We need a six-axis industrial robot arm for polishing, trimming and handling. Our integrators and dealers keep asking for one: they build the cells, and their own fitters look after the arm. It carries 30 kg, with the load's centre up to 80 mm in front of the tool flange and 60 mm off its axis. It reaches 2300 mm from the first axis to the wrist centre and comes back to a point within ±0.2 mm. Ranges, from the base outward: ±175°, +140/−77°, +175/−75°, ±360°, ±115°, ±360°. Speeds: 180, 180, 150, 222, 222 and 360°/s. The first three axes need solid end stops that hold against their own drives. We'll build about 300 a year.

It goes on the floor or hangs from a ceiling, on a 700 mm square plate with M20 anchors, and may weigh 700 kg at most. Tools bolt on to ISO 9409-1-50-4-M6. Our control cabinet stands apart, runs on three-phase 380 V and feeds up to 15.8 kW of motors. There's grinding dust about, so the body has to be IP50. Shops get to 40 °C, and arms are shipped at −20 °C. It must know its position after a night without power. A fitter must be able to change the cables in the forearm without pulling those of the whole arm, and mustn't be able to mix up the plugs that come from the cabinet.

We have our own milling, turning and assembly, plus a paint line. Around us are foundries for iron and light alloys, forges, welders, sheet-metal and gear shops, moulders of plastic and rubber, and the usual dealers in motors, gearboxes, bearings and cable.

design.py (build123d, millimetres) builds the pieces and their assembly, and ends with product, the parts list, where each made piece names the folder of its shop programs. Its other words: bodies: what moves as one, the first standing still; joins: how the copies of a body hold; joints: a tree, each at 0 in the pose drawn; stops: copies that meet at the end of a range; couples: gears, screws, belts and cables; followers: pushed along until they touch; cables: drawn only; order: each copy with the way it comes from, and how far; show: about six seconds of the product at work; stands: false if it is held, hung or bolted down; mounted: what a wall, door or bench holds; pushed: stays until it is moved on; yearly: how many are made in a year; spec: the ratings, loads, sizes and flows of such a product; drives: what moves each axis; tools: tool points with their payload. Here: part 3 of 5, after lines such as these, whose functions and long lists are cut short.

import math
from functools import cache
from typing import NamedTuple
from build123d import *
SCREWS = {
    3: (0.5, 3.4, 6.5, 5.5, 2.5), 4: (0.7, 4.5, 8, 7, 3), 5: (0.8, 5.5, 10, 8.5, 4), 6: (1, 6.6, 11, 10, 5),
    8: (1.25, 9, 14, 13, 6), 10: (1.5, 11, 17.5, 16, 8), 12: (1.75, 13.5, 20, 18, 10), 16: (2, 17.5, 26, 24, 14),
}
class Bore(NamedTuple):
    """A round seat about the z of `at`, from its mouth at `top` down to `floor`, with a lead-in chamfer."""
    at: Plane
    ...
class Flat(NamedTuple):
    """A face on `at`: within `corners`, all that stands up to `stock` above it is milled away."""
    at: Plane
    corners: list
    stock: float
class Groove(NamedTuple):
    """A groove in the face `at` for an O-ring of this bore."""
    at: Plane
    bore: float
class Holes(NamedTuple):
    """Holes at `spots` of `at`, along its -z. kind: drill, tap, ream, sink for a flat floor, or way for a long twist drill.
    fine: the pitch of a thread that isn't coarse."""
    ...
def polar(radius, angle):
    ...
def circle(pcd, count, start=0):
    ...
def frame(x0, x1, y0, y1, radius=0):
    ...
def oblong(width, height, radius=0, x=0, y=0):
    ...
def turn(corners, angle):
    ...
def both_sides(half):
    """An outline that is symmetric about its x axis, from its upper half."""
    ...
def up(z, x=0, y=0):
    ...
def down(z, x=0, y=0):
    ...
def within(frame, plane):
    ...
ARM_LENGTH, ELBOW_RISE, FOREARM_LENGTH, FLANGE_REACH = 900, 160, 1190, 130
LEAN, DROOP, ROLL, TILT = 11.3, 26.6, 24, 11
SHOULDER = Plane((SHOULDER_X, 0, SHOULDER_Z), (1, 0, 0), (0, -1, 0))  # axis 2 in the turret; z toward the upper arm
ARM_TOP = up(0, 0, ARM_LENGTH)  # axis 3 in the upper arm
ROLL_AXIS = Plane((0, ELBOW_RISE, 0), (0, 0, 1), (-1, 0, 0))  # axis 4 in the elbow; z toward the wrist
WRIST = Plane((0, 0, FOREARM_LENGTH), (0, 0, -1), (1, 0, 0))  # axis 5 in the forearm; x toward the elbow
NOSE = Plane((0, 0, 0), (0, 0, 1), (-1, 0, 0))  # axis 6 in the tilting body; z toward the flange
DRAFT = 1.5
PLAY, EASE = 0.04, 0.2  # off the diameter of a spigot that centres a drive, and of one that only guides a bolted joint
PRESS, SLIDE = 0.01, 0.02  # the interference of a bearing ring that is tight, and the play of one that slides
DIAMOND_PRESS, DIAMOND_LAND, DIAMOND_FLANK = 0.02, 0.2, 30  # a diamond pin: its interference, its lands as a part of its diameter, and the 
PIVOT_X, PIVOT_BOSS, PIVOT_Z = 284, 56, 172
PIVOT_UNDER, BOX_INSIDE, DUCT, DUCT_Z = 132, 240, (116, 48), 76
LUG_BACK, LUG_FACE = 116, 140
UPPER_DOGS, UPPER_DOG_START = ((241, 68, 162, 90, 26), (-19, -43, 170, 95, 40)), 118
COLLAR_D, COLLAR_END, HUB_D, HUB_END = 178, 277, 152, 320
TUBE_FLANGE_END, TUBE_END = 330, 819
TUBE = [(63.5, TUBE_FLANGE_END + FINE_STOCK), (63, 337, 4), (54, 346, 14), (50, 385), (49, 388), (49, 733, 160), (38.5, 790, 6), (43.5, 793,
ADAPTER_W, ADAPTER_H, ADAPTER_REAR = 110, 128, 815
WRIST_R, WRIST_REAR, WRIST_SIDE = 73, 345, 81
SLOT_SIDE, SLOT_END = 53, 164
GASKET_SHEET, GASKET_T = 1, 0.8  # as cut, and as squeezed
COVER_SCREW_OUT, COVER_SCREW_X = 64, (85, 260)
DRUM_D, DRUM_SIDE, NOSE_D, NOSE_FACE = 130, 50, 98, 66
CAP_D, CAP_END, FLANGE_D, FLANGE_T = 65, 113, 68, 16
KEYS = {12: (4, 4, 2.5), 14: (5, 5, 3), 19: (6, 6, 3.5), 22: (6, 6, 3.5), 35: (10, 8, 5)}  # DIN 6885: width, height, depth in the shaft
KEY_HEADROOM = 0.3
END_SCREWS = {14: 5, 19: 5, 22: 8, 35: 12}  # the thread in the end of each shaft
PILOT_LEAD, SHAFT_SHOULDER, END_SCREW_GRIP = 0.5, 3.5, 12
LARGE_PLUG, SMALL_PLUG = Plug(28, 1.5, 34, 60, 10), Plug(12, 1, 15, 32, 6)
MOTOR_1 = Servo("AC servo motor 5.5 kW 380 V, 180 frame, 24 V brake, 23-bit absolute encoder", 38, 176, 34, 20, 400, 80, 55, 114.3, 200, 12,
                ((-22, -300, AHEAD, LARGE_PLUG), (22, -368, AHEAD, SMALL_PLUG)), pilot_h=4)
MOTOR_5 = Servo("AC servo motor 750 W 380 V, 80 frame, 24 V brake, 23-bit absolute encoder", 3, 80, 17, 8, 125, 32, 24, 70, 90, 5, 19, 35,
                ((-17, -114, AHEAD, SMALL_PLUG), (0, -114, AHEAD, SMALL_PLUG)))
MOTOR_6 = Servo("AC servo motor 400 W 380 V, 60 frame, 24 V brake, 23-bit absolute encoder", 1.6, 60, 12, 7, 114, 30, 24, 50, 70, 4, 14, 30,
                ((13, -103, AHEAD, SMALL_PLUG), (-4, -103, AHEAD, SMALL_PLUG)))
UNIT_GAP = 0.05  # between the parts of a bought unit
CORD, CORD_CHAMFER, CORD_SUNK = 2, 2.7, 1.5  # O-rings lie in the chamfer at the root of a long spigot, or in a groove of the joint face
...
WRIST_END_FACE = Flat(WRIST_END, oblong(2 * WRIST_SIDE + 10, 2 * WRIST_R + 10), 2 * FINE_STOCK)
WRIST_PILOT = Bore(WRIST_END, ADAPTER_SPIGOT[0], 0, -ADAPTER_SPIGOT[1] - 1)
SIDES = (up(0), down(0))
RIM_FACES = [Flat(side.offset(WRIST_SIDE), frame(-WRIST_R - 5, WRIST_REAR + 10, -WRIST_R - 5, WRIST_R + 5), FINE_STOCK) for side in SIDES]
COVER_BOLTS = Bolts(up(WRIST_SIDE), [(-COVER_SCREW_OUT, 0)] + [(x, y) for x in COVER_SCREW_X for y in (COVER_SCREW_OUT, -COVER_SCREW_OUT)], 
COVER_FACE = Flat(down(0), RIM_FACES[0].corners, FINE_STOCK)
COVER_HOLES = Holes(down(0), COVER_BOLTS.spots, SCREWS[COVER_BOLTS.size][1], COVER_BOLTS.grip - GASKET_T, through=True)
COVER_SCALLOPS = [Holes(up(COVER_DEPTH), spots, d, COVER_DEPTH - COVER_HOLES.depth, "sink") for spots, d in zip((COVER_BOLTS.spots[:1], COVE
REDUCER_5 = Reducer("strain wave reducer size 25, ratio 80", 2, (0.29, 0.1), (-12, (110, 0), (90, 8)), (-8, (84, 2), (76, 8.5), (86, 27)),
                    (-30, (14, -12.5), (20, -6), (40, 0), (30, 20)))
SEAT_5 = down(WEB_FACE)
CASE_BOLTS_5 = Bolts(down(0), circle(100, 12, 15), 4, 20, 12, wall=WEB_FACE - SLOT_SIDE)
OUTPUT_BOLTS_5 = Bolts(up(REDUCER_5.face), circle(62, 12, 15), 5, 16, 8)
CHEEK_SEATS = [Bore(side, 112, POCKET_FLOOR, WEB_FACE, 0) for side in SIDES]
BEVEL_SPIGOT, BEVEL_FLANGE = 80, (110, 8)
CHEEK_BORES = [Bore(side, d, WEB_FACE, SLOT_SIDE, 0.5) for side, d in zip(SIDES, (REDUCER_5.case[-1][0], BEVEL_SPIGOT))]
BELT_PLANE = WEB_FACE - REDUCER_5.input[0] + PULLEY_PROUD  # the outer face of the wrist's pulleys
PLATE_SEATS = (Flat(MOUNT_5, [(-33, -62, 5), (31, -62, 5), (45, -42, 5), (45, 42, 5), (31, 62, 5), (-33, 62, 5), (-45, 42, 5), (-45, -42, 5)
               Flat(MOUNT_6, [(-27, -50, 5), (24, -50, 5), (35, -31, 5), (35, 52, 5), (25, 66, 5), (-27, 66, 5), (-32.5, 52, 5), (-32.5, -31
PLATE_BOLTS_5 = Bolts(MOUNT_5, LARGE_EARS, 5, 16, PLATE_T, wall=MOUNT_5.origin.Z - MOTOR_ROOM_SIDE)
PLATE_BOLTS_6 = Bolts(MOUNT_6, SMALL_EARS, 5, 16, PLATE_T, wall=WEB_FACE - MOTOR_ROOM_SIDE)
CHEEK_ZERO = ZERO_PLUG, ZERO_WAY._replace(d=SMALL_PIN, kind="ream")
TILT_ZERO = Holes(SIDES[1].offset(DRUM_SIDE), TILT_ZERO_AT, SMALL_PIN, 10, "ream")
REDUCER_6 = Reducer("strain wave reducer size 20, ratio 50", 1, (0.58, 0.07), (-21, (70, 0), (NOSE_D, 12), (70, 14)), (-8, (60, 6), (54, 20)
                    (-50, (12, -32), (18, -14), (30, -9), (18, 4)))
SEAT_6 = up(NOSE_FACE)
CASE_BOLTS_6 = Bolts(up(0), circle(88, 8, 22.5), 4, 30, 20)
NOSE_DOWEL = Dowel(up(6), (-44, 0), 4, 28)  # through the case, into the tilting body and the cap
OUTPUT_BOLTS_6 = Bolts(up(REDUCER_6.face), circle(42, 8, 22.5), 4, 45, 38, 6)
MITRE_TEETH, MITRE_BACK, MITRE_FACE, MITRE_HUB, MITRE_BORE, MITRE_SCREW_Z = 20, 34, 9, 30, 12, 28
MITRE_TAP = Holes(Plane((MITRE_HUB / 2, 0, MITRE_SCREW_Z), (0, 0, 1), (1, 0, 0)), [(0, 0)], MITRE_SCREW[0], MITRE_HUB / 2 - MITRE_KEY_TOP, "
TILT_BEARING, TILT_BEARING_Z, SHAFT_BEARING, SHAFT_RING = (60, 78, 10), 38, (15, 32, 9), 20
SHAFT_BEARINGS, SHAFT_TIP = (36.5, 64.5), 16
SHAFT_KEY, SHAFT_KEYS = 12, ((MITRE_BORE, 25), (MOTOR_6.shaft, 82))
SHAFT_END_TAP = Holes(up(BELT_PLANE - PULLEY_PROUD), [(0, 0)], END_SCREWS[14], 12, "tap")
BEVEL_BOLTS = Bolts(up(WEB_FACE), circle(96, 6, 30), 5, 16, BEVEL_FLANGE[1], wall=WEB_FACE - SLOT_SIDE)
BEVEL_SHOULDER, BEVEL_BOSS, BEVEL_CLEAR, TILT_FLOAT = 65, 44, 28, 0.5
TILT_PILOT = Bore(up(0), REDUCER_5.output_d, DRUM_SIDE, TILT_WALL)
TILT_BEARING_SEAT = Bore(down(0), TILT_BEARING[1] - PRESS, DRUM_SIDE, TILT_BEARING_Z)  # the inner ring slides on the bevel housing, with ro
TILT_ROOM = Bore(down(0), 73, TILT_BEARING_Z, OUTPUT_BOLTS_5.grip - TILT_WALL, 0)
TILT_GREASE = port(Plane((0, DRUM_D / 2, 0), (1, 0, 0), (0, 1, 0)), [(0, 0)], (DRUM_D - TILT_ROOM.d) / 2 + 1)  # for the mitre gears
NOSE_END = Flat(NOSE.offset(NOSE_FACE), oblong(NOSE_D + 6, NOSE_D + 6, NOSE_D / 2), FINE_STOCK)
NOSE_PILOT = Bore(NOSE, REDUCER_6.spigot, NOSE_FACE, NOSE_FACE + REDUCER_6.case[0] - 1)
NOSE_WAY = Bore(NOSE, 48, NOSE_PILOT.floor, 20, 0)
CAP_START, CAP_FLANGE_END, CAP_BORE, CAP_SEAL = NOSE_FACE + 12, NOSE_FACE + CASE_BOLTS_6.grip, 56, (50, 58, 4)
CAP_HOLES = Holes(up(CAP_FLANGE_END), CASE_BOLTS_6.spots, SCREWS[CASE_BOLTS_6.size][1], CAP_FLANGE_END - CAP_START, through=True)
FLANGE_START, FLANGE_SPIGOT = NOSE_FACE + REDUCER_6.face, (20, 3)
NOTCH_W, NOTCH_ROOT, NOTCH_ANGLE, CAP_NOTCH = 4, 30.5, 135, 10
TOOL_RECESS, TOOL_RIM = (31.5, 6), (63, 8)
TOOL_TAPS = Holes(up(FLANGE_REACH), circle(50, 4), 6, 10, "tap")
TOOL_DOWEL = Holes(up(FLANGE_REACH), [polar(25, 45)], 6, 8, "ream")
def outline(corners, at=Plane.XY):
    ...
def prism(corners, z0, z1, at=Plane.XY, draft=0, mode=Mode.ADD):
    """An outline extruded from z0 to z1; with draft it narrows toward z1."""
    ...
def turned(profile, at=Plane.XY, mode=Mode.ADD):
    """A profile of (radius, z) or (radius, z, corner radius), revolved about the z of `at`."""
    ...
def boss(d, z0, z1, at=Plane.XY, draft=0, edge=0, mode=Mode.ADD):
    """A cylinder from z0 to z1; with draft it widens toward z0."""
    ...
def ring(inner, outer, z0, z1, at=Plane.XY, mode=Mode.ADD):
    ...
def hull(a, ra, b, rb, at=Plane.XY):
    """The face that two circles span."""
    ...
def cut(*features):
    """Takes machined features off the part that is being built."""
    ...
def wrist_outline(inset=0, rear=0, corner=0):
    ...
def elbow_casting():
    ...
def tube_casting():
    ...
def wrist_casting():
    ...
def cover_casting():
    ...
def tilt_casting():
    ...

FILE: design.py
def make_elbow_housing():
    with BuildPart() as part:
        add(elbow_casting())
        # Axis 3
        cut(ELBOW_RECESS, ELBOW_PILOT, CASE_BOLTS_3.on(SEAT_3).tapped, CASE_DOWEL_3.on(SEAT_3).below, ELBOW_ZERO, *GAUGE_HOLE)
        cut(MOTOR_FACE_3, MOTOR_PILOT_3, MOTOR_GROOVE_3, MOTOR_BOLTS_3.tapped, *GREASE_3, CLAMP_BOLTS.on(ELBOW_CLAMP).tapped, PANEL_BOLTS.on(PANEL).tapped)
        # Axis 4
        cut(COLLAR_FACE, COLLAR_PILOT, COLLAR_BOLTS.on(ROLL_AXIS).tapped, COLLAR_DOWEL.on(ROLL_AXIS).below)
        cut(PLATE_SEAT_4, PLATE_BOLTS_4.on(MOUNT_4).tapped, BELT_FACE, BELT_COVER_BOLTS.on(BELT_WINDOW).tapped)
    return part.part


def make_forearm_tube():
    d, h = TUBE_SPIGOT
    start, end, r, tip = HUB_END - h, TUBE_END, (d - EASE) / 2, (TUBE_PILOT - EASE) / 2
    with BuildPart() as part:
        add(tube_casting())
        # Flange and spigot at the root, pilot at the tip
        turned([(0, start - 5), (HUB_D, start - 5), (HUB_D, TUBE[0][1]), TUBE[0], (TUBE[0][0] + 0.5, TUBE_FLANGE_END), (HUB_D / 2, TUBE_FLANGE_END),
                (HUB_D / 2, HUB_END), (r, HUB_END), (r, start + 1), (r - 1, start), (0, start)], mode=Mode.SUBTRACT)
        turned([(0, end), (tip - 1, end), (tip, end - 1), (tip, ADAPTER_REAR - 0.5), (TUBE_PILOT, ADAPTER_REAR - 0.5), (TUBE_PILOT, end + 5), (0, end + 5)], mode=Mode.SUBTRACT)
        cut(TUBE_BOLTS, TUBE_DOWEL.above._replace(depth=TUBE_BOLTS.grip, through=True), TUBE_ZERO, ADAPTER_BOLTS.tapped, ADAPTER_DOWEL.below, TUBE_TAPS)
    return part.part


def make_wrist_housing():
    with BuildPart() as part:
        add(wrist_casting())
        cut(*RIM_FACES, *CHEEK_SEATS, *CHEEK_BORES, *PLATE_SEATS, *[COVER_BOLTS.on(side).tapped for side in SIDES])
        cut(CASE_BOLTS_5.on(SEAT_5).tapped, BEVEL_BOLTS.on(SIDES[1]).tapped, PLATE_BOLTS_5.tapped, PLATE_BOLTS_6.tapped, *CHEEK_ZERO)
        cut(WRIST_END_FACE, WRIST_PILOT, WRIST_BOLTS.on(FOREARM_IN_WRIST).tapped, WRIST_DOWEL.on(FOREARM_IN_WRIST).below)
    return part.part


def make_wrist_cover():
    with BuildPart() as part:
        add(cover_casting())
        cut(COVER_FACE, COVER_HOLES, *COVER_SCALLOPS)
    return part.part


def make_tilt_body():
    with BuildPart() as part:
        add(tilt_casting())
        cut(TILT_PILOT, TILT_BEARING_SEAT, TILT_ROOM, OUTPUT_BOLTS_5.on(SEAT_5), TILT_ZERO, *TILT_GREASE)
        cut(NOSE_END, NOSE_PILOT, NOSE_WAY, CASE_BOLTS_6.on(within(NOSE, SEAT_6)).tapped, NOSE_DOWEL.on(within(NOSE, SEAT_6)).below)
    return part.part


# ---------------------------------------------------------------- turned pieces
def broken(profile, lead=0.5):
    """A profile with a chamfer at each corner that carries a third number: its size, or True for `lead`."""
    out = []
    for k, (r, z, *size) in enumerate(profile):
        p = Vector(r, z)
        ways = [(Vector(*profile[j % len(profile)][:2]) - p).normalized() * (lead if size[0] is True else size[0]) for j in (k - 1, k + 1)] if size else [Vector()]
        out += [((p + way).X, (p + way).Y) for way in ways]
    return out


def keyway(d, z0, z1):
    width, height, sunk = KEYS[d]
    prism(frame(0, d / 2 + height - sunk + KEY_HEADROOM, -width / 2, width / 2), z0, z1, mode=Mode.SUBTRACT)


def flank(teeth, radius):
    """Half the angle of an involute tooth at that radius."""
    pitch_r, pressure = MODULE * teeth / 2, math.radians(20)
    at = math.acos(min(1, pitch_r * math.cos(pressure) / radius))
    return math.degrees((math.pi * MODULE - 2 * BACKLASH) / 4 / pitch_r + math.tan(pressure) - pressure - math.tan(at) + at)


def gear_face(teeth):
    radii = [MODULE * (teeth / 2 + k) for k in (-1.25, 0, 1)]
    edges, step = [], 360 / teeth
    for k in range(teeth):
        rising, falling = ([polar(r, k * step + way * flank(teeth, r)) for r in radii[::-way]] for way in (-1, 1))
        following = polar(radii[0], (k + 1) * step - flank(teeth, radii[0]))
        edges += [Edge.make_three_point_arc(*rising), Edge.make_line(rising[-1], falling[0]), Edge.make_three_point_arc(*falling), Edge.make_line(falling[-1], following)]
    return Face(Wire(edges))


def hobbed(teeth, z0, z1):
    """Puts involute teeth in place of a blank's rim."""
    root = MODULE * (teeth - 3)
    ring(root, 2 * root, z0, z1, mode=Mode.SUBTRACT)
    extrude(up(z0) * (gear_face(teeth) - Face(Wire.make_circle(root / 2))), z1 - z0, (0, 0, 1))


def sleeve_profile():
    foot, r, seat = DECK_TOP - SLEEVE_BOLTS.grip, SLEEVE_D / 2, (REDUCER_1.bore - PLAY) / 2
    root, low, high = SLEEVE_GROOVE
    return broken([(SLEEVE_BORE / 2, foot, 1.5), (SLEEVE_FLANGE / 2, foot, True), (SLEEVE_FLANGE / 2, DECK_TOP), (seat, DECK_TOP),
                   (seat, low), (root / 2, low), (root / 2, high), (seat, high), (seat, DECK_TOP + 9, 1), (r, DECK_TOP + 9), (r, SLEEVE_TOP, 1.5), (SLEEVE_BORE / 2, SLEEVE_TOP, 1.5)])


def make_cable_sleeve():
    with BuildPart() as part:
        turned(sleeve_profile())
        cut(SLEEVE_BOLTS.on(SEAT_1))
    return part.part


def gear_profile(spare=0):
    """spare: what is left on the bore's wall for grinding."""
    r, bore = MODULE * (GEAR_TEETH / 2 + 1), GEAR_BORE / 2 - spare
    return broken([(bore, 0, 1 + spare), (r, 0), (r, GEAR_T), (GEAR_WELL / 2, GEAR_T, True), (GEAR_WELL / 2, GEAR_BOLTS.grip), (bore, GEAR_BOLTS.grip, 0.5 + spare)])


def make_centre_gear():
    with BuildPart() as part:
        turned(gear_profile())
        hobbed(GEAR_TEETH, 0, GEAR_T)
        cut(GEAR_BOLTS._replace(at=up(0)))
    return part.part


def pinion_profile(spare=0):
    r, well, bore = MODULE * (PINION_TEETH / 2 + 1), PINION_WASHER[1] / 2 + 1, MOTOR_1.shaft / 2 - spare
    return broken([(bore, SHAFT_SHOULDER, 1 + spare), (PINION_HUB / 2, SHAFT_SHOULDER, 1), (PINION_HUB / 2, PINION_END - PINION_FACE), (r, PINION_END - PINION_FACE),
                   (r, PINION_END), (well, PINION_END, 1), (well, PINION_SEAT), (bore, PINION_SEAT)])


def make_pinion():
    with BuildPart() as part:
        turned(pinion_profile())
        hobbed(PINION_TEETH, PINION_END - PINION_FACE, PINION_END)
        keyway(MOTOR_1.shaft, 0, PINION_END)
    return part.part


def pinion_washer_profile():
    bore, outside, t = PINION_WASHER
    return broken([(bore / 2, 0, True), (outside / 2, 0, True), (outside / 2, t, True), (bore / 2, t, True)])


def make_pinion_washer():
    with BuildPart() as part:
        turned(pinion_washer_profile())
    return part.part


def collar_profile():
    shaft, seat, wall = ROLL_SEAL[0] / 2 + 2, ROLL_SEAL[1] / 2, COLLAR_END - COLLAR_WALL
    return broken([(seat, COLLAR_START, 1), (COLLAR_D / 2, COLLAR_START, 0.3), (COLLAR_D / 2, COLLAR_END, 1), (shaft, COLLAR_END, True), (shaft, wall), (seat, wall)])


def make_roll_housing():
    with BuildPart() as part:
        turned(collar_profile())
        cut(COLLAR_BOLTS, COLLAR_DOWEL.above, COLLAR_ZERO)
    return part.part


def hub_profile():
    pilot, web = REDUCER_4.output_d / 2, HUB_FLOOR_4 + HUB_WEB
    return broken([(GUARD_SEAT / 2, HUB_FLOOR_4, True), (pilot, HUB_FLOOR_4), (pilot, HUB_START, 1), (HUB_D / 2, HUB_START, 1), (HUB_D / 2, HUB_END, 0.3),
                   (TUBE_SPIGOT[0] / 2, HUB_END, 1), (TUBE_SPIGOT[0] / 2, web), (GUARD_SEAT / 2, web, 1)])


def make_roll_hub():
    with BuildPart() as part:
        turned(hub_profile())
        cut(OUTPUT_BOLTS_4.on(SEAT_4), TUBE_BOLTS.tapped, TUBE_DOWEL.below, GUARD_BOLTS.tapped, HUB_ZERO, *HUB_PORTS, *HUB_WAYS)
    return part.part


def guard_profile():
    web, seat = HUB_FLOOR_4 + HUB_WEB, (GUARD_SEAT - EASE) / 2
    (d, h), spigot, end = GUARD_COLLAR, (LINER_D - 2 * EASE) / 2 - LINER_WALL, LINER_START + LINER_SPIGOT
    return broken([(GUARD_BORE / 2, GUARD_START, 1), (GUARD_D / 2, GUARD_START, True), (GUARD_D / 2, HUB_FLOOR_4 + 1), (seat, HUB_FLOOR_4 + 1, 1), (seat, web),
                   (d / 2, web), (d / 2, web + h, True), (spigot, web + h), (spigot, end, 1), (GUARD_BORE / 2, end, 2)])


def make_cable_guard():
    with BuildPart() as part:
        turned(guard_profile())
        cut(GUARD_BOLTS)
    return part.part


def pulley_r(teeth):
    return teeth * BELT_PITCH / math.tau - BELT_LINE


def pulley_profile(teeth, bore, hub, start, end):
    """Hub, rim and toothed part, from the shaft's shoulder outward."""
    r, teeth_start = pulley_r(teeth), end - PULLEY_W
    return broken([(bore / 2, start, True), (hub / 2, start, True), (hub / 2, teeth_start - RIM_T), (r + PULLEY_RIM, teeth_start - RIM_T),
                   (r + PULLEY_RIM, teeth_start), (r, teeth_start), (r, end), (bore / 2, end, True)])


def groove_corners(teeth):
    """One groove, on the x axis: a round floor, flared flanks, and the rounded tips of the teeth beside it."""
    r, flare = pulley_r(teeth), math.tan(math.radians(GROOVE_FLANK))
    root, floor = r - GROOVE_DEPTH, GROOVE_R * math.tan(math.radians(45 - GROOVE_FLANK / 2))
    rim = math.sqrt(r ** 2 - (floor + GROOVE_DEPTH * flare) ** 2)
    return both_sides([(rim, -floor - (rim - root) * flare, TOOTH_TIP_R), (root, -floor, GROOVE_R)])


def toothed(teeth):
    return [corner for k in range(teeth) for corner in turn(groove_corners(teeth), 360 * k / teeth)]


def grooves(teeth, z0, z1):
    with BuildSketch(up(z0)) as sketch:
        Circle(pulley_r(teeth) + 1)
        add(outline(toothed(teeth)), mode=Mode.SUBTRACT)
    extrude(sketch.sketch, z1 - z0, mode=Mode.SUBTRACT)


def motor_pulley_profile(motor):
    return pulley_profile(MOTOR_TEETH, motor.shaft, PULLEY_HUB, SHAFT_SHOULDER, motor.shaft_length + PULLEY_PROUD)


def motor_pulley(motor):
    end = motor.shaft_length + PULLEY_PROUD
    with BuildPart() as part:
        turned(motor_pulley_profile(motor))
        grooves(MOTOR_TEETH, end - PULLEY_W, end)
        keyway(motor.shaft, 0, end)
    return part.part


def make_large_motor_pulley():
    return motor_pulley(MOTOR_5)


def make_small_motor_pulley():
    return motor_pulley(MOTOR_6)


def wrist_pulley_profile():
    return pulley_profile(WRIST_TEETH, MOTOR_6.shaft, WRIST_PULLEY_HUB, WEB_FACE - REDUCER_5.input[1][1], BELT_PLANE)


def make_wrist_pulley():
    with BuildPart() as part:
        turned(wrist_pulley_profile())
        grooves(WRIST_TEETH, BELT_PLANE - PULLEY_W, BELT_PLANE)
        keyway(MOTOR_6.shaft, 0, BELT_PLANE)
    return part.part


def roll_pulley_profile():
    r, (d, h), bore, end = pulley_r(ROLL_TEETH), ROLL_PULLEY_SPIGOT, REDUCER_4.bore / 2, RIM_T + PULLEY_W
    return broken([(bore, -h), ((d - PLAY) / 2, -h, True), ((d - PLAY) / 2, 0), (r + PULLEY_RIM, 0), (r + PULLEY_RIM, RIM_T), (r, RIM_T), (r, end), (bore, end, True)])


def make_roll_pulley():
    with BuildPart() as part:
        turned(roll_pulley_profile())
        grooves(ROLL_TEETH, RIM_T, RIM_T + PULLEY_W)
        cut(ROLL_PULLEY_BOLTS._replace(at=up(0)))
    return part.part


def bevel_housing_profile():
    (d, t), width, seat = BEVEL_FLANGE, SHAFT_BEARING[2], (SHAFT_BEARING[1] - PRESS) / 2
    inner, outer = SHAFT_BEARINGS
    nose, spigot, shoulder = (TILT_BEARING[0] - SLIDE) / 2, (BEVEL_SPIGOT - PLAY) / 2, TILT_BEARING_Z + TILT_BEARING[2] + TILT_FLOAT
    return broken([(seat, inner, True), (nose, inner, 1), (nose, shoulder), (BEVEL_SHOULDER / 2, shoulder), (BEVEL_SHOULDER / 2, SLOT_SIDE), (spigot, SLOT_SIDE, 1),
                   (spigot, WEB_FACE), (d / 2, WEB_FACE), (d / 2, WEB_FACE + t, True), (BEVEL_BOSS / 2, WEB_FACE + t), (BEVEL_BOSS / 2, outer + width, True),
                   (seat, outer + width, True), (seat, outer), (BEVEL_CLEAR / 2, outer), (BEVEL_CLEAR / 2, inner + width), (seat, inner + width)])


def make_bevel_housing():
    with BuildPart() as part:
        turned(bevel_housing_profile())
        cut(BEVEL_BOLTS)
    return part.part


def bevel_shaft_profile():
    tip, seat, end = (MITRE_BORE - 0.02) / 2, (SHAFT_BEARING[0] + PRESS) / 2, (MOTOR_6.shaft - 0.02) / 2
    step, last = SHAFT_BEARINGS[1] + SHAFT_BEARING[2] - 0.5, BELT_PLANE - PULLEY_PROUD
    return broken([(0, SHAFT_TIP), (tip, SHAFT_TIP, True), (tip, MITRE_BACK), (SHAFT_RING / 2, MITRE_BACK), (SHAFT_RING / 2, SHAFT_BEARINGS[0]), (seat, SHAFT_BEARINGS[0]),
                   (seat, step - 0.5), (end, step), (end, last, True), (0, last)])


def key_slot(d, middle):
    width, _, sunk = KEYS[d]
    return Flat(Plane((d / 2 - sunk, 0, middle), (0, 0, 1), (1, 0, 0)), oblong(SHAFT_KEY, width - PLAY, (width - PLAY) / 2), width)


def make_bevel_shaft():
    with BuildPart() as part:
        turned(bevel_shaft_profile())
        cut(SHAFT_END_TAP, *[key_slot(*key) for key in SHAFT_KEYS])
    return part.part


def spacer_profile():
    return frame(SHAFT_BEARING[0] / 2 + 0.1, SHAFT_RING / 2, SHAFT_BEARINGS[0] + SHAFT_BEARING[2], SHAFT_BEARINGS[1])


def make_bearing_spacer():
    with BuildPart() as part:
        turned(spacer_profile())
    return part.part


def zero_notch(z0, z1):
    prism(turn(oblong(3 * NOTCH_W, NOTCH_W, NOTCH_W / 2, NOTCH_ROOT + 1.5 * NOTCH_W), NOTCH_ANGLE), z0, z1, mode=Mode.SUBTRACT)


def cap_profile():
    pilot, depth = REDUCER_6.case[-1][0] / 2, NOSE_FACE + REDUCER_6.case[-1][1] + 0.5
    seal = CAP_END - CAP_SEAL[2]
    return broken([(CAP_BORE / 2, depth), (pilot, depth), (pilot, CAP_START, True), (NOSE_D / 2, CAP_START), (NOSE_D / 2, CAP_FLANGE_END, True), (CAP_D / 2, CAP_FLANGE_END),
                   (CAP_D / 2, CAP_END, 1), (CAP_SEAL[1] / 2, CAP_END, True), (CAP_SEAL[1] / 2, seal), (CAP_BORE / 2, seal)])


def make_nose_cap():
    with BuildPart() as part:
        turned(cap_profile())
        cut(CAP_HOLES, NOSE_DOWEL.on(SEAT_6).through)
        zero_notch(CAP_END - CAP_NOTCH, CAP_END)
    return part.part


def flange_profile():
    (d, h), (recess, depth), (rim, front), shank, back = FLANGE_SPIGOT, TOOL_RECESS, TOOL_RIM, CAP_SEAL[0] / 2, FLANGE_REACH - FLANGE_T
    return broken([(0, FLANGE_START - h), ((d - PLAY) / 2, FLANGE_START - h, True), ((d - PLAY) / 2, FLANGE_START), (shank, FLANGE_START, 0.5), (shank, back), (FLANGE_D / 2, back, True),
                   (FLANGE_D / 2, FLANGE_REACH - front, True), (rim / 2, FLANGE_REACH - front), (rim / 2, FLANGE_REACH, True), (recess / 2, FLANGE_REACH, 0.3), (recess / 2, FLANGE_REACH - depth), (0, FLANGE_REACH - depth)])


def make_tool_flange():
    with BuildPart() as part:
        turned(flange_profile())
        cut(OUTPUT_BOLTS_6.on(SEAT_6), TOOL_TAPS, TOOL_DOWEL)
        zero_notch(FLANGE_REACH - FLANGE_T, FLANGE_REACH)
    return part.part


# ---------------------------------------------------------------- milled pieces
def spigot(d, z0, z1, play=EASE, lead=1):
    """A pilot that ends at z1 with a lead-in."""
    r, way = (d - play) / 2, math.copysign(1, z1 - z0)
    turned([(0, z0), (r, z0), (r, z1 - way * lead), (r - lead, z1), (0, z1)])


def motor_flange(motor):
    return oblong(motor.side, motor.side, round(0.16 * motor.side))


def make_turret_motor_plate():
    with BuildPart() as part:
        prism(motor_flange(MOTOR_1), 0, MOTOR_PLATE_T)
        spigot(PEDESTAL_PILOT.d, 0, -MOTOR_PLATE_SPIGOT, MOTOR_PLATE_PLAY)
        cut(*PLATE_BORES, MOTOR_GROOVE_1, PLATE_BOLTS, MOTOR_BOLTS_1.tapped)
    return part.part


def make_turret_dog():
    with BuildPart() as part:
        prism(DOG_OUTLINE, 0, DOG_BOLTS.grip)
        prism(DOG_NOSE, 0, DOG_DROP)
        prism(DOG_HORN, -DOG_RISE, 0)
        cut(DOG_BOLTS._replace(at=up(0)), DOG_VENTS, *DOG_DOWEL_SEATS)
    return part.part

def make_swing_stop():
    with BuildPart() as part:
        prism(SWING_HEAD, 0, SWING_HEAD_H)
        prism(SWING_OUTLINE, 0, SWING_TAIL_H)
        spigot(SWING_CAP, SWING_TAIL_H, SWING_TAIL_H + SWING_CAP_H, 0)
        prism(KEEL, 0, -KEEL_DROP)
        spigot(JOURNAL_D, 0, JOURNAL_END)
        cut(KEEPER_HOLE, SWING_TAPS)
    return part.part


def make_shoulder_stop():
    with BuildPart() as part:
        prism(STOP_BLOCK, 0, STOP_BLOCK_H)
        cut(STOP_BOLTS, *[BUFFER_BOLTS.on(at).tapped for at in STOP_BUFFERS])
    return part.part


def make_wrist_adapter():
    with BuildPart() as part:
        prism(oblong(ADAPTER_W, ADAPTER_H, 3), ADAPTER_REAR, ADAPTER_FRONT)
        spigot(ADAPTER_SPIGOT[0], ADAPTER_FRONT, ADAPTER_FRONT + ADAPTER_SPIGOT[1])
        cut(ADAPTER_RECESS, ADAPTER_WAY, ADAPTER_BUSH_SEAT, ADAPTER_BOLTS, ADAPTER_DOWEL.above, WRIST_BOLTS, WRIST_DOWEL.above)
    return part.part


# ---------------------------------------------------------------- sawn pieces
def make_socket_panel():
    with BuildPart() as part:
        prism([(0, 0), (PANEL_LEG, 0), (PANEL_LEG, PANEL_T), (PANEL_T, PANEL_T), (PANEL_T, PANEL_LEG), (0, PANEL_LEG)], -PANEL_LENGTH / 2, PANEL_LENGTH / 2, Plane.YZ)
        cut(PANEL_BOLTS, SOCKET_HOLES)
    return part.part


def make_cable_liner():
    with BuildPart() as part:
        ring(LINER_D - 2 * LINER_WALL, LINER_D, LINER_START, LINER_END)
    return part.part


def make_elbow_buffer():
    with BuildPart() as part:
        prism(oblong(*ELBOW_BUFFER[:2]), 0, ELBOW_BUFFER[2])
    return part.part


# ---------------------------------------------------------------- laser-cut pieces
def blank(corners, thickness, holes=(), windows=(), z=0):
    """A flat piece with round holes (x, y, d) and windows."""
    with BuildPart() as part:
        with BuildSketch(up(z)):
            add(outline(corners))
            for x, y, d in holes:
                with Locations((x, y)):
                    Circle(d / 2, mode=Mode.SUBTRACT)
            for window in windows:
                add(outline(window), mode=Mode.SUBTRACT)
        extrude(amount=thickness, dir=(0, 0, 1))
    return part.part


def clear(bolts):
    return [(x, y, SCREWS[bolts.size][1]) for x, y in bolts.spots]


def sleeved(bolts):
    return [(x, y, BUFFER_SLEEVE[1] - 0.2) for x, y in bolts.spots]


def disc(d):
    return oblong(d, d, d / 2)


def lid_flat():
    return oblong(*LID_SIZE, 5), LID_T, clear(LID_BOLTS), [oblong(*inlet.cut, 2, 0, inlet.y) for inlet in INLETS] + [oblong(*BATTERY_WINDOW, 4, BATTERY_X)]


def make_connector_lid():
    with BuildPart() as part:
        add(blank(*lid_flat(), z=GASKET_T))
        cut(CONNECTOR_BOLTS.tapped, BATTERY_BOLTS.on(BATTERY_HATCH).tapped, POST_TAPS)
    return part.part


def battery_hatch_flat():
    return oblong(*BATTERY_HATCH_SIZE, 5), LID_T, [], []


def make_battery_hatch():
    with BuildPart() as part:
        add(blank(*battery_hatch_flat(), z=GASKET_T))
        cut(BATTERY_BOLTS, STRAP_BOLTS.tapped)
    return part.part


def battery_gasket_flat():
    return oblong(*BATTERY_HATCH_SIZE, 5), GASKET_SHEET, clear(BATTERY_BOLTS), [oblong(*BATTERY_WINDOW, 4)]


def make_battery_gasket():
    return blank(*battery_gasket_flat())


def lid_gasket_flat():
    return oblong(*LID_SIZE, 5), GASKET_SHEET, clear(LID_BOLTS), [oblong(*BOX_OPENING, 6)]


def make_lid_gasket():
    return blank(*lid_gasket_flat())


def gland_flat():
    return oblong(*GLAND_SIZE, 5), GLAND_T, GLAND_HOLES + [EARTH_WAY], []


def make_cable_gland():
    return blank(*gland_flat())


def gland_frame_flat():
    return GLAND_FRAME, GLAND_FRAME_T, clear(GLAND_BOLTS), [oblong(*DUCT, 10)]


def make_gland_frame():
    with BuildPart() as part:
        add(blank(*gland_frame_flat(), z=-GLAND_FRAME_T))
        cut(BAR_BOLTS.tapped, STANDOFF_HOLES)
    return part.part


def notched(length, y0, y1):
    """A bar of the base's clamp, with half of each cable's way in the edge where it lies."""
    with BuildPart() as part:
        prism(frame(-length / 2, length / 2, y0, y1, 1), 0, BAR_T)
        for x, y, d in GLAND_HOLES + [EARTH_WAY]:
            if y0 - 1 < y < y1 + 1:
                boss(d - BITE, 0, BAR_T, up(0, x, y), mode=Mode.SUBTRACT)
    return part.part


def clamp_bar_blank():
    return notched(BAR_LENGTH, GLAND_ROWS[0] + CLAMP_GAP / 2, GLAND_ROWS[1] - CLAMP_GAP / 2)


def make_clamp_bar():
    with BuildPart() as part:
        add(clamp_bar_blank())
        cut(BAR_BOLTS, BAR_TAPS)
    return part.part


def jaw_blank(row):
    side = JAW_BOLTS[row].at.z_dir.Y
    return notched(JAW_LENGTH, *sorted(GLAND_ROWS[row] + side * (CLAMP_GAP / 2 + h) for h in (0, JAW_H)))


def jaw(row):
    with BuildPart() as part:
        add(jaw_blank(row))
        cut(JAW_BOLTS[row])
    return part.part


def make_power_jaw():
    return jaw(0)


def make_signal_jaw():
    return jaw(1)


def liner_ring_flat():
    return disc(LINER_RING[1]), LINER_RING[2], [(0, 0, LINER_RING[0])], []


def make_liner_ring():
    return blank(*liner_ring_flat())


def cover_gasket_flat():
    edge, rear, lobe = WRIST_R - WRIST_RIM, WRIST_REAR - WRIST_END_WALL + 2, COVER_SCREW_OUT - WRIST_BOSS / 2
    half = [(-lobe, 7, 3), (-edge + 1, 14), (-edge + 9, 37), (-37, edge - 9), (-8, edge)]
    for x in COVER_SCREW_X:
        half += [(x - 12, edge), (x - 5, lobe, 4), (x + 5, lobe, 4), (x + 12, edge)]
    return wrist_outline(), GASKET_SHEET, clear(COVER_BOLTS), [both_sides([*half, (rear, edge, 5)])]


def make_cover_gasket():
    return blank(*cover_gasket_flat())


def hatch_flat():
    return disc(HATCH_D), HATCH_T, clear(HATCH_BOLTS) + [(0, 0, GROMMET[1])], []


def make_hatch():
    return blank(*hatch_flat())


def motor_plate_flat(motor):
    corners, ears = (LARGE_PLATE, LARGE_EARS) if motor.side == MOTOR_5.side else (SMALL_PLATE, SMALL_EARS)
    width = SCREWS[PLATE_BOLTS_5.size][1]
    return corners, PLATE_T, [(0, 0, motor.pilot + 0.3)], [oblong(width + SLOT_TRAVEL, width, width / 2, x, y) for x, y in ears]


def make_large_motor_plate():
    with BuildPart() as part:
        add(blank(*motor_plate_flat(MOTOR_5)))
        cut(LARGE_MOTOR_BOLTS.tapped)
    return part.part


def make_small_motor_plate():
    with BuildPart() as part:
        add(blank(*motor_plate_flat(MOTOR_6)))
        cut(SMALL_MOTOR_BOLTS.tapped)
    return part.part


def end_disc_flat():
    return disc(DISC_D), DISC_T, [(0, 0, SCREWS[END_SCREWS[14]][1])], []


def make_end_disc():
    return blank(*end_disc_flat())


def buffer_flat():
    return oblong(*BUFFER[:2], 3), BUFFER[2], sleeved(BUFFER_BOLTS), []


def make_buffer():
    return blank(*buffer_flat())


def strike_plate_flat():
    return oblong(*BUFFER[:2], 3), STRIKE_T, [(x, y, BUFFER_SLEEVE[1] + EASE) for x, y in BUFFER_BOLTS.spots], []


def make_strike_plate():
    return blank(*strike_plate_flat())


def belt_cover_flat():
    return oblong(*BELT_COVER, 12), BELT_COVER_T, clear(BELT_COVER_BOLTS), []


def make_belt_cover():
    return blank(*belt_cover_flat())


def zero_mark_flat():
    width, height = ZERO_BLOCK
    corners = [(-width / 2, height / 2, 2), (-width / 2, -height / 4, 2), (0, -height * 3 / 4, 1), (width / 2, -height / 4, 2), (width / 2, height / 2, 2)]
    return [(x, -y, r) for x, y, r in corners], ZERO_BOLTS.grip, clear(ZERO_BOLTS), []


def make_zero_mark():
    return blank(*zero_mark_flat())


def cell_pad_flat():
    return oblong(STRAP_W, STRAP_SPAN - 4, 1), STRAP_PAD, [], []


def make_cell_pad():
    return blank(*cell_pad_flat())


def end_pad_flat():
    return oblong(*END_PAD, 1), STRAP_PAD, [], []


def make_end_pad():
    return blank(*end_pad_flat())


def make_cell_strap():
    r, t, half, end = STRAP_BEND, STRAP_T, STRAP_SPAN / 2, STRAP_LENGTH / 2
    under = [(-end, 0), (-half, 0, r + t), (-half, STRAP_H, r), (half, STRAP_H, r), (half, 0, r + t), (end, 0)]
    over = [(end, t), (half + t, t, r), (half + t, STRAP_H + t, r + t), (-half - t, STRAP_H + t, r + t), (-half - t, t, r), (-end, t)]
    with BuildPart() as part:
        prism(under + over, -STRAP_W / 2, STRAP_W / 2, Plane.YZ)
        # Two tongues reach over the ends of the cells
        half, low, top = TONGUE_SPAN / 2, STRAP_H - TONGUE_DROP, STRAP_H + t
        prism([(-half, low), (-half, STRAP_H, r), (half, STRAP_H, r), (half, low), (half + t, low), (half + t, top, r + t), (-half - t, top, r + t), (-half - t, low)], -TONGUE_W / 2, TONGUE_W / 2, Plane.XZ)
        cut(STRAP_BOLTS._replace(at=up(0)))
    return part.part


def make_battery_board():
    return blank(BOARD_OUTLINE, BOARD[2], [(x, y, 3.2) for x, y in BOARD_HOLES])


# ---------------------------------------------------------------- bought parts
def hexagon(flats):
    return circle(2 * flats / math.sqrt(3), 6)


def socket(key, top, depth):
    prism(hexagon(key), top - depth, top, mode=Mode.SUBTRACT)


def shank(size, length):
    tip = min(0.6, 0.12 * size)
    return [(size / 2, 0), (size / 2, tip - length), (size / 2 - tip, -length), (0, -length)]


@cache
def make_screw(size, length):
    _, _, _, head, key = SCREWS[size]
    with BuildPart() as part:
        turned([(0, size), (head / 2 - size / 10, size), (head / 2, 0.9 * size), (head / 2, 0), *shank(size, length)])
        socket(key, size, 0.55 * size)
    return part.part


def make_button_screw():
    with BuildPart() as part:
        turned([(0, 2.75), (1.9, 2.75), (4.3, 1.1), (4.75, 0.4), (4.75, 0), *shank(END_SCREWS[14], DISC_SCREW)])
        socket(3, 2.75, 1.6)
    return part.part


@cache
def make_set_screw(size, length):
    with BuildPart() as part:
        turned([(0, 0), *shank(size, length)])
        socket(size / 2, 0, 0.4 * size)
    return part.part


@cache
def make_taper_plug(size, length):
    """Its thread is at full diameter where it is drawn tight, and narrows toward the tip."""
    r, tip = size / 2, (size - PLUG_TAPER * length / 2) / 2
    with BuildPart() as part:
        turned(broken([(0, 0), (r, 0), (r, -length / 2), (tip, -length, True), (0, -length)]))
        socket(size / 2, 0, length / 2)
    return part.part


@cache
def make_dowel(d, length):
    with BuildPart() as part:
        turned(broken([(0, 0), (d / 2, 0, True), (d / 2, length, True), (0, length)]))
    return part.part


@cache
def make_diamond_pin(d, length):
    """Its round half, ground to p6, is pressed into an H7 hole. Its head bears on two lands, toward +y and -y."""
    neck, tight, r, land = length / 2, (d + DIAMOND_PRESS) / 2, (d - PLAY) / 2, DIAMOND_LAND * d / 2
    waist = land + r * math.tan(math.radians(DIAMOND_FLANK))
    with BuildPart() as part:
        turned(broken([(0, 0), (tight, 0, True), (tight, neck), (r, neck), (r, length, True), (0, length)]))
        for angle in (0, 180):
            prism(turn(both_sides([(waist, 0), (land, r), (d, r)]), angle), neck, length, mode=Mode.SUBTRACT)
    return part.part


@cache
def make_ring(inner, outer, height):
    with BuildPart() as part:
        ring(inner, outer, 0, height)
    return part.part


@cache
def make_o_ring(bore):
    with BuildPart() as part:
        Torus((bore + CORD) / 2, CORD / 2)
    return part.part


def make_lip_seal(shaft, outside, width):
    lip, r, wall = shaft / 2 - 0.2, outside / 2 + 0.15, width / 5  # free sizes: lip and rubber jacket both press
    with BuildPart() as part:
        turned([(r, 0), (r, width), (lip + wall / 2, width), (lip, 1.5 * wall), (lip, wall), (lip + wall, wall), (lip + 1.2 * wall, width - wall), (r - wall, width - wall), (r - wall, 0)])
    return part.part


def bearing_ring(size, outer):
    """One ring of a ball bearing; the inner one lies captive in the outer one's track."""
    bore, outside, width = size
    split, track = bore / 2 + 0.16 * (outside - bore), 0.1 * (outside - bore)
    gap = UNIT_GAP * outer
    edge = [(split + gap, 0), (split + gap, 0.3 * width - gap), (split + track + gap, 0.3 * width - gap), (split + track + gap, 0.7 * width + gap), (split + gap, 0.7 * width + gap), (split + gap, width)]
    seat = (outside if outer else bore) / 2
    with BuildPart() as part:
        turned(broken([*edge, (seat, width, True), (seat, 0, True)], 0.3))
    return part.part


def key_on(d, z0, z1):
    width, height, sunk = KEYS[d]
    prism(oblong(abs(z1 - z0), width - 0.02, width / 2 - 0.01, (z0 + z1) / 2), d / 2 - sunk, d / 2 - sunk + height, Plane((0, 0, 0), (0, 0, 1), (1, 0, 0)))


def make_key(d, middle):
    with BuildPart() as part:
        key_on(d, middle - SHAFT_KEY / 2 + 0.01, middle + SHAFT_KEY / 2 - 0.01)
    return part.part


def stepped(steps, grow=0, bore=0):
    """A turned body of steps (start, (diameter, end), ...), with lead-ins at its ends; or, grown, the room that it runs in."""
    z, *rest = steps
    profile, last = [(bore / 2, z - grow)], 0
    for k, (d, end) in enumerate(rest):
        following = rest[k + 1][0] if k + 1 < len(rest) else 0
        lead = [True] * (not grow)
        profile += [(d / 2 + grow, z + math.copysign(grow, last - d), *lead * (k == 0)), (d / 2 + grow, end + math.copysign(grow, d - following), *lead * (not following))]
        z, last = end, d
    return broken([*profile, (bore / 2, z + grow)])


def motor_section(motor, z0, z1, side=None):
    half = (side or motor.side) / 2
    with BuildSketch(up(z0)) as sketch:
        Rectangle(2 * half, 2 * half)
        with GridLocations(motor.side, motor.side, 2, 2):
            Circle(motor.notch, mode=Mode.SUBTRACT)
    extrude(sketch.sketch, z1 - z0)


def rotor_steps(motor):
    back, d = motor.brake + motor.encoder - motor.length, motor.shaft
    return (-motor.length + motor.encoder / 2, (d / 2, -motor.length + motor.encoder), (d, back - 0.6 * motor.brake), (0.6 * motor.side, back - 0.45 * motor.brake), (d, back + motor.flange),
            (0.5 * motor.side, -2 * motor.flange), (d + 5, SHAFT_SHOULDER), (d - 0.02, motor.shaft_length))


def socket_frames(motor):
    """Where each plug seats: z points out along its cable."""
    return [(Plane((x, motor.side / 2 + plug.d / 2 + 1.5, z), (0, 1, 0), way).offset(plug.d / 2), plug) for x, z, way, plug in motor.sockets]


def add_sockets(motor, z0, z1):
    for (at, plug), (x, z, *_) in zip(socket_frames(motor), motor.sockets):
        if z0 < z < z1:
            prism(frame(-motor.side / 4 - plug.d / 2, plug.d / 2, -plug.d / 2, plug.d / 2, 2), -plug.d, 0, at)
            turned(broken([(0, 0), (plug.thread / 2, 0), (plug.thread / 2, plug.engaged, True), (0, plug.engaged)]), at)


def make_stator(motor):
    with BuildPart() as part:
        prism(motor_flange(motor), -motor.flange, 0)
        motor_section(motor, motor.brake + motor.encoder - motor.length, -motor.flange)
        spigot(motor.pilot, 0, motor.pilot_h, PLAY, PILOT_LEAD)
        boss(0.7 * motor.pilot, SHAFT_SHOULDER - 1.5, motor.pilot_h, mode=Mode.SUBTRACT)
        turned(stepped(rotor_steps(motor), UNIT_GAP), mode=Mode.SUBTRACT)
        cut(Holes(up(0), motor.spots, SCREWS[motor.screw][1], motor.flange, through=True))
    return part.part


def make_brake(motor):
    z0 = motor.encoder - motor.length
    with BuildPart() as part:
        motor_section(motor, z0, z0 + motor.brake)
        add_sockets(motor, z0, z0 + motor.brake)
        turned(stepped(rotor_steps(motor), UNIT_GAP), mode=Mode.SUBTRACT)
    return part.part


def make_encoder(motor):
    z0 = -motor.length
    with BuildPart() as part:
        if motor.cap:
            boss(motor.cap, z0 + motor.encoder, z0, edge=4)
        else:
            motor_section(motor, z0, z0 + motor.encoder)
        if motor.hood:
            prism(frame(motor.notch - motor.side / 2, motor.side / 2 - motor.notch, -motor.side / 2 - motor.hood, 0, 3), z0, z0 + motor.encoder / 2)
        add_sockets(motor, z0, z0 + motor.encoder)
        turned(stepped(rotor_steps(motor), UNIT_GAP), mode=Mode.SUBTRACT)
    return part.part


def shaft_end(motor):
    size = END_SCREWS[motor.shaft]
    return Holes(up(motor.shaft_length), [(0, 0)], size, 2.6 * size, "tap")


def make_rotor(motor):
    with BuildPart() as part:
        turned(stepped(rotor_steps(motor)))
        key_on(motor.shaft, SHAFT_SHOULDER + 4, motor.shaft_length - 3)
        cut(shaft_end(motor))
    return part.part


@cache
def make_plug(plug):
    r, nut = plug.d / 2, 0.35 * plug.length
    with BuildPart() as part:
        turned(broken([(0, plug.engaged + 1), (plug.thread / 2, plug.engaged + 1), (plug.thread / 2, 0), (r, 0, True), (r, nut, True), (0.9 * r, nut), (0.9 * r, 0.75 * plug.length), (0.6 * r, plug.length), (0, plug.length)]))
    return part.part


def eased(steps, *spigots):
    """The steps of a turned body, with play taken off those that are spigots."""
    return steps[0], *[(d - PLAY * (d in spigots), end) for d, end in steps[1:]]


def make_reducer_case(reducer, *features):
    with BuildPart() as part:
        turned(stepped(eased(reducer.case, reducer.spigot, reducer.case[-1][0])))
        for steps in (reducer.output, reducer.input):
            turned(stepped(steps, UNIT_GAP), mode=Mode.SUBTRACT)
        cut(*features)
    return part.part


def make_reducer_output(reducer, *features, o_ring=0):
    with BuildPart() as part:
        turned(stepped(eased(reducer.output, reducer.output_d), bore=reducer.bore))
        turned(stepped(reducer.input, UNIT_GAP), mode=Mode.SUBTRACT)
        cut(*features, *[Groove(up(reducer.face), o_ring)] * bool(o_ring))
    return part.part


def make_centre_input():
    with BuildPart() as part:
        turned(stepped(REDUCER_1.input, bore=REDUCER_1.bore))
        cut(GEAR_BOLTS.tapped)
    return part.part


def end_screw_seat(reducer, motor):
    """Where the head of the screw bears that draws an input gear onto its motor shaft."""
    return reducer.input[0] - SHAFT_SHOULDER + motor.shaft_length + END_SCREW_GRIP


def make_input_gear(reducer, motor):
    start, seat, size = reducer.input[0], end_screw_seat(reducer, motor), END_SCREWS[motor.shaft]
    with BuildPart() as part:
        turned(stepped(reducer.input))
        cut(Bore(down(start), motor.shaft, 0, start - seat + END_SCREW_GRIP - 2))
        keyway(motor.shaft, start, seat - END_SCREW_GRIP + 2)
        boss(SCREWS[size][1], start, seat, mode=Mode.SUBTRACT)
        boss(SCREWS[size][2], seat, reducer.face, mode=Mode.SUBTRACT)
    return part.part


def make_roll_input():
    d, h = ROLL_PULLEY_SPIGOT
    with BuildPart() as part:
        turned(stepped(REDUCER_4.input, bore=REDUCER_4.bore))
        cut(Bore(down(REDUCER_4.input[0]), d, 0, -h - 0.5, 0), ROLL_INPUT_TAPS)
    return part.part


def make_wave_generator(reducer, *features):
    start, (d, shoulder) = reducer.input[:2]
    with BuildPart() as part:
        turned(stepped((start, (d - 0.02, shoulder), *reducer.input[2:])))
        key_on(d, start + 2, shoulder - 2)
        if features:
            cut(*features)
    return part.part


@cache
def make_mitre_gear():
    pitch_r, s = MODULE * MITRE_TEETH / 2, math.sqrt(0.5)
    cone = pitch_r / s
    inner, virtual = 1 - MITRE_FACE / cone, MITRE_TEETH / s
    tip, root = ((pitch_r + k * MODULE * s, pitch_r - k * MODULE * s) for k in (1, -1.25))
    gaps = []
    for scale in (inner - 0.15, 1.1):
        # The gap between two teeth, drawn on the back cone and scaled toward the apex
        side = [polar(r, 180 / virtual - flank(virtual, r) + 0.1) for r in (cone + k * MODULE for k in (-1.25, -0.6, 0, 0.6, 1.3))]
        at = Plane((pitch_r * scale, 0, pitch_r * scale), (s, 0, -s), (s, 0, s))
        gaps.append(outline(both_sides([((x - cone) * scale, y * scale) for x, y in side]), at))
    with BuildPart() as part:
        turned([(MITRE_BORE / 2, SHAFT_TIP), (root[0] * inner - 1.2, SHAFT_TIP), (tip[0] * inner, tip[1] * inner), tip, (root[0] - 1.5, root[1] + 1.5),
                (MITRE_HUB / 2, root[1] + 1.5), (MITRE_HUB / 2, MITRE_BACK), (MITRE_BORE / 2, MITRE_BACK)])
        gap = loft(gaps, ruled=True, mode=Mode.PRIVATE)
        with PolarLocations(0, MITRE_TEETH, start_angle=90 / MITRE_TEETH):
            add(gap, mode=Mode.SUBTRACT)
        keyway(MITRE_BORE, 0, MITRE_BACK)
        cut(MITRE_TAP)
    return part.part


def make_belt(teeth, span):
    """A toothed belt from a motor pulley at the origin to a pulley at `span`; its teeth are left off."""
    small, large = pulley_r(MOTOR_TEETH), pulley_r(teeth)
    with BuildPart() as part:
        extrude(hull((0, 0), small + BELT_BACK, span, large + BELT_BACK), BELT_W, (0, 0, 1))
        extrude(hull((0, 0), small, span, large), BELT_W, (0, 0, 1), mode=Mode.SUBTRACT)
    return part.part


def make_connector(inlet):
    with BuildPart() as part:
        prism(oblong(inlet.length, CONNECTOR_W, 4), 0, CONNECTOR_BOLTS.grip)
        prism(oblong(inlet.length - 22, CONNECTOR_W, 5), 0, CONNECTOR_H)
        prism(oblong(inlet.cut[0] - 1, inlet.cut[1] - 1, 2), -CONNECTOR_INSERT, 0)
        prism(oblong(inlet.length - 30, CONNECTOR_W - 8, 3), CONNECTOR_H - 10, CONNECTOR_H, mode=Mode.SUBTRACT)
        for x, d, columns, rows in inlet.contacts:
            with Locations(up(CONNECTOR_H - 10, x)), GridLocations(CONTACT_PITCH, (CONNECTOR_W - 14) / rows, columns, rows):
                Cylinder(d / 2, 8, align=(Align.CENTER, Align.CENTER, Align.MIN))
        cut(Holes(up(CONNECTOR_BOLTS.grip), inlet.spots, SCREWS[CONNECTOR_BOLTS.size][1], CONNECTOR_BOLTS.grip, through=True))
    return part.part


def make_standoff():
    d, height = STANDOFF
    with BuildPart() as part:
        ring(3, d, 0, height + GLAND_FRAME_T)
    return part.part


def post_thread():
    return Holes(up(POST[1]), [(0, 0)], POST[0], 2 * POST[0], "tap")


def make_post():
    size, length = POST
    with BuildPart() as part:
        prism(hexagon(POST_FLATS), 0, length)
        turned([(0, 0), *shank(size, POST_STUD)])
        cut(post_thread())
    return part.part


def make_panel_socket():
    """Its thread stands through the panel, whose front is z = 0; the cable leaves its back."""
    r, back = SMALL_PLUG.thread / 2, -PANEL_T
    with BuildPart() as part:
        turned(broken([(0, back), (r, back), (r, SOCKET_END, True), (0, SOCKET_END)]))
        prism(hexagon(SOCKET_FLATS), back, back - SOCKET_NUT)
        turned(broken([(0, back), (r, back), (r, -SOCKET_BACK, 1), (0, -SOCKET_BACK)]))
    return part.part


def make_socket_nut():
    with BuildPart() as part:
        prism(hexagon(SOCKET_FLATS), 0, SOCKET_NUT)
        boss(SMALL_PLUG.thread, 0, SOCKET_NUT, mode=Mode.SUBTRACT)
    return part.part


def make_cell():
    with BuildPart() as part:
        turned(broken([(0, 0), (CELL[0] / 2, 0, 1), (CELL[0] / 2, CELL[1], 1), (0, CELL[1])]))
    return part.part


def make_clamp_half(size, bolts, ways):
    length, width, height = size
    with BuildPart() as part:
        prism(oblong(length, width, 3), 0, (height - CLAMP_GAP) / 2)
        for x, d in ways:
            boss(d, -width, width, Plane((x, 0, height / 2), (1, 0, 0), (0, 1, 0)), mode=Mode.SUBTRACT)
        cut(bolts)
    return part.part


def make_earth_lug():
    width, offset, height = LUG
    with BuildPart() as part:
        extrude(hull((0, 0), width / 2, (0, offset), EARTH_D / 2 + 1.5), LUG_T, (0, 0, 1))
        boss(EARTH_D + 2, 0, height, up(0, 0, offset))
        cut(EARTH_BOLT)
    return part.part


def make_cable_bush():
    start, r = BUSH_START, CABLE_HOLE / 2
    with BuildPart() as part:
        turned([(0, start - BUSH_LIP), (r + 0.5, start - BUSH_LIP), (r + BUSH_LIP / 2, start), (r, start), (r, BULKHEAD_FRONT), (r + BUSH_LIP, BULKHEAD_FRONT),
                (r + BUSH_LIP, BULKHEAD_FRONT + BUSH_LIP, 1), (0, BULKHEAD_FRONT + BUSH_LIP)])
        cut(*[Holes(up(BULKHEAD_FRONT + BUSH_LIP), [(x, y)], d - BITE, BULKHEAD_FRONT, through=True) for x, y, d in BUSH_HOLES])
    return part.part

def make_grommet():
    bore, groove, lip, t = GROMMET
    with BuildPart() as part:
        turned([(bore / 2, -t, 1), (groove / 2 + 1, -t), (groove / 2 + 1, 0), (groove / 2, 0), (groove / 2, HATCH_T), (lip / 2, HATCH_T), (lip / 2, HATCH_T + t, 2),
                (GROMMET_NECK / 2, HATCH_T + t), (GROMMET_NECK / 2, GROMMET_END, 1), (bore / 2, GROMMET_END, 2)])
        prism(frame(0, lip, -0.25, 0.25), -t, GROMMET_END, mode=Mode.SUBTRACT)
    return part.part


def make_hose_clip():
    bore, start = GROMMET_NECK - 0.6, GROMMET_END - 2 - CLIP_W  # drawn tight, it bites into the rubber
    with BuildPart() as part:
        ring(bore, bore + 1.4, start, start + CLIP_W)
        prism(frame(-bore / 2 - 9, -bore / 2 - 0.3, -10, 10, 2), start, start + CLIP_W)
    return part.part


# ---------------------------------------------------------------- where the links stand
arm = SHOULDER.location * Rot(0, 0, -LEAN)
elbow = arm * ARM_TOP.location * Rot(0, 0, LEAN + DROOP)
roll = elbow * ROLL_AXIS.location
forearm = roll * Rot(0, 0, ROLL)
wrist = forearm * WRIST.location
far_cheek = wrist * SIDES[1].location
tilt = wrist * Rot(0, 0, -TILT)
nose = tilt * NOSE.location
lid = LID.location
swing = Pos(PIVOT_X, 0, PIVOT_Z) * Rot(0, 0, SWING_ANGLE)
hatches = [arm * at.location for at in HATCH_FRAMES]
clamps = [TURRET_CLAMP.location, HEAD_CLAMP.location, arm * ARM_CLAMP.location, elbow * ELBOW_CLAMP.location]
motor_clamp, belt_window = MOTOR_CLAMP_SEAT.location, elbow * BELT_WINDOW.location
earth_lugs = [BASE_EARTH.location, arm * ARM_EARTH.location]
bushes = [roll * Pos(0, 0, BUSH_START + BULKHEAD_FRONT) * Rot(180, 0, 0), forearm * Pos(0, 0, TUBE_END - BUSH_START) * Rot(0, 0, BUSH_TURN)]
battery_hatch, panel = lid * BATTERY_HATCH.location, elbow * PANEL.location
sockets = [panel * PANEL_FRONT.location * Pos(x, y) for x, y in SOCKET_HOLES.spots]  # power and encoder of motor 5, then of motor 6
panel_plugs = [at * Pos(0, 0, SOCKET_END - SMALL_PLUG.engaged) for at in sockets]
stops = [at.location for at in STOP_FRAMES]
buffers = [swing * at.location for at in SWING_BUFFERS] + [stops[0] * STOP_BUFFERS[0].location, stops[1] * STOP_BUFFERS[1].location]
keeper, gland = swing * KEEPER_HOLE.at.location, GLAND.location
sleeves = [at * Pos(x, y) for at in buffers for x, y in BUFFER_BOLTS.spots]
elbow_buffers = [arm * ARM_TOP.location * Rot(0, 0, heading) * Pos(end - ELBOW_BUFFER_INSET - ELBOW_BUFFER[0] / 2, flank, LUG_FACE) * Rot(math.copysign(90 + DRAFT, flank), 0, 0)
                 * Pos(0, math.copysign(LUG_FACE - tip - ELBOW_BUFFER[1] / 2, -flank)) for heading, flank, end, tip, _ in UPPER_DOGS]
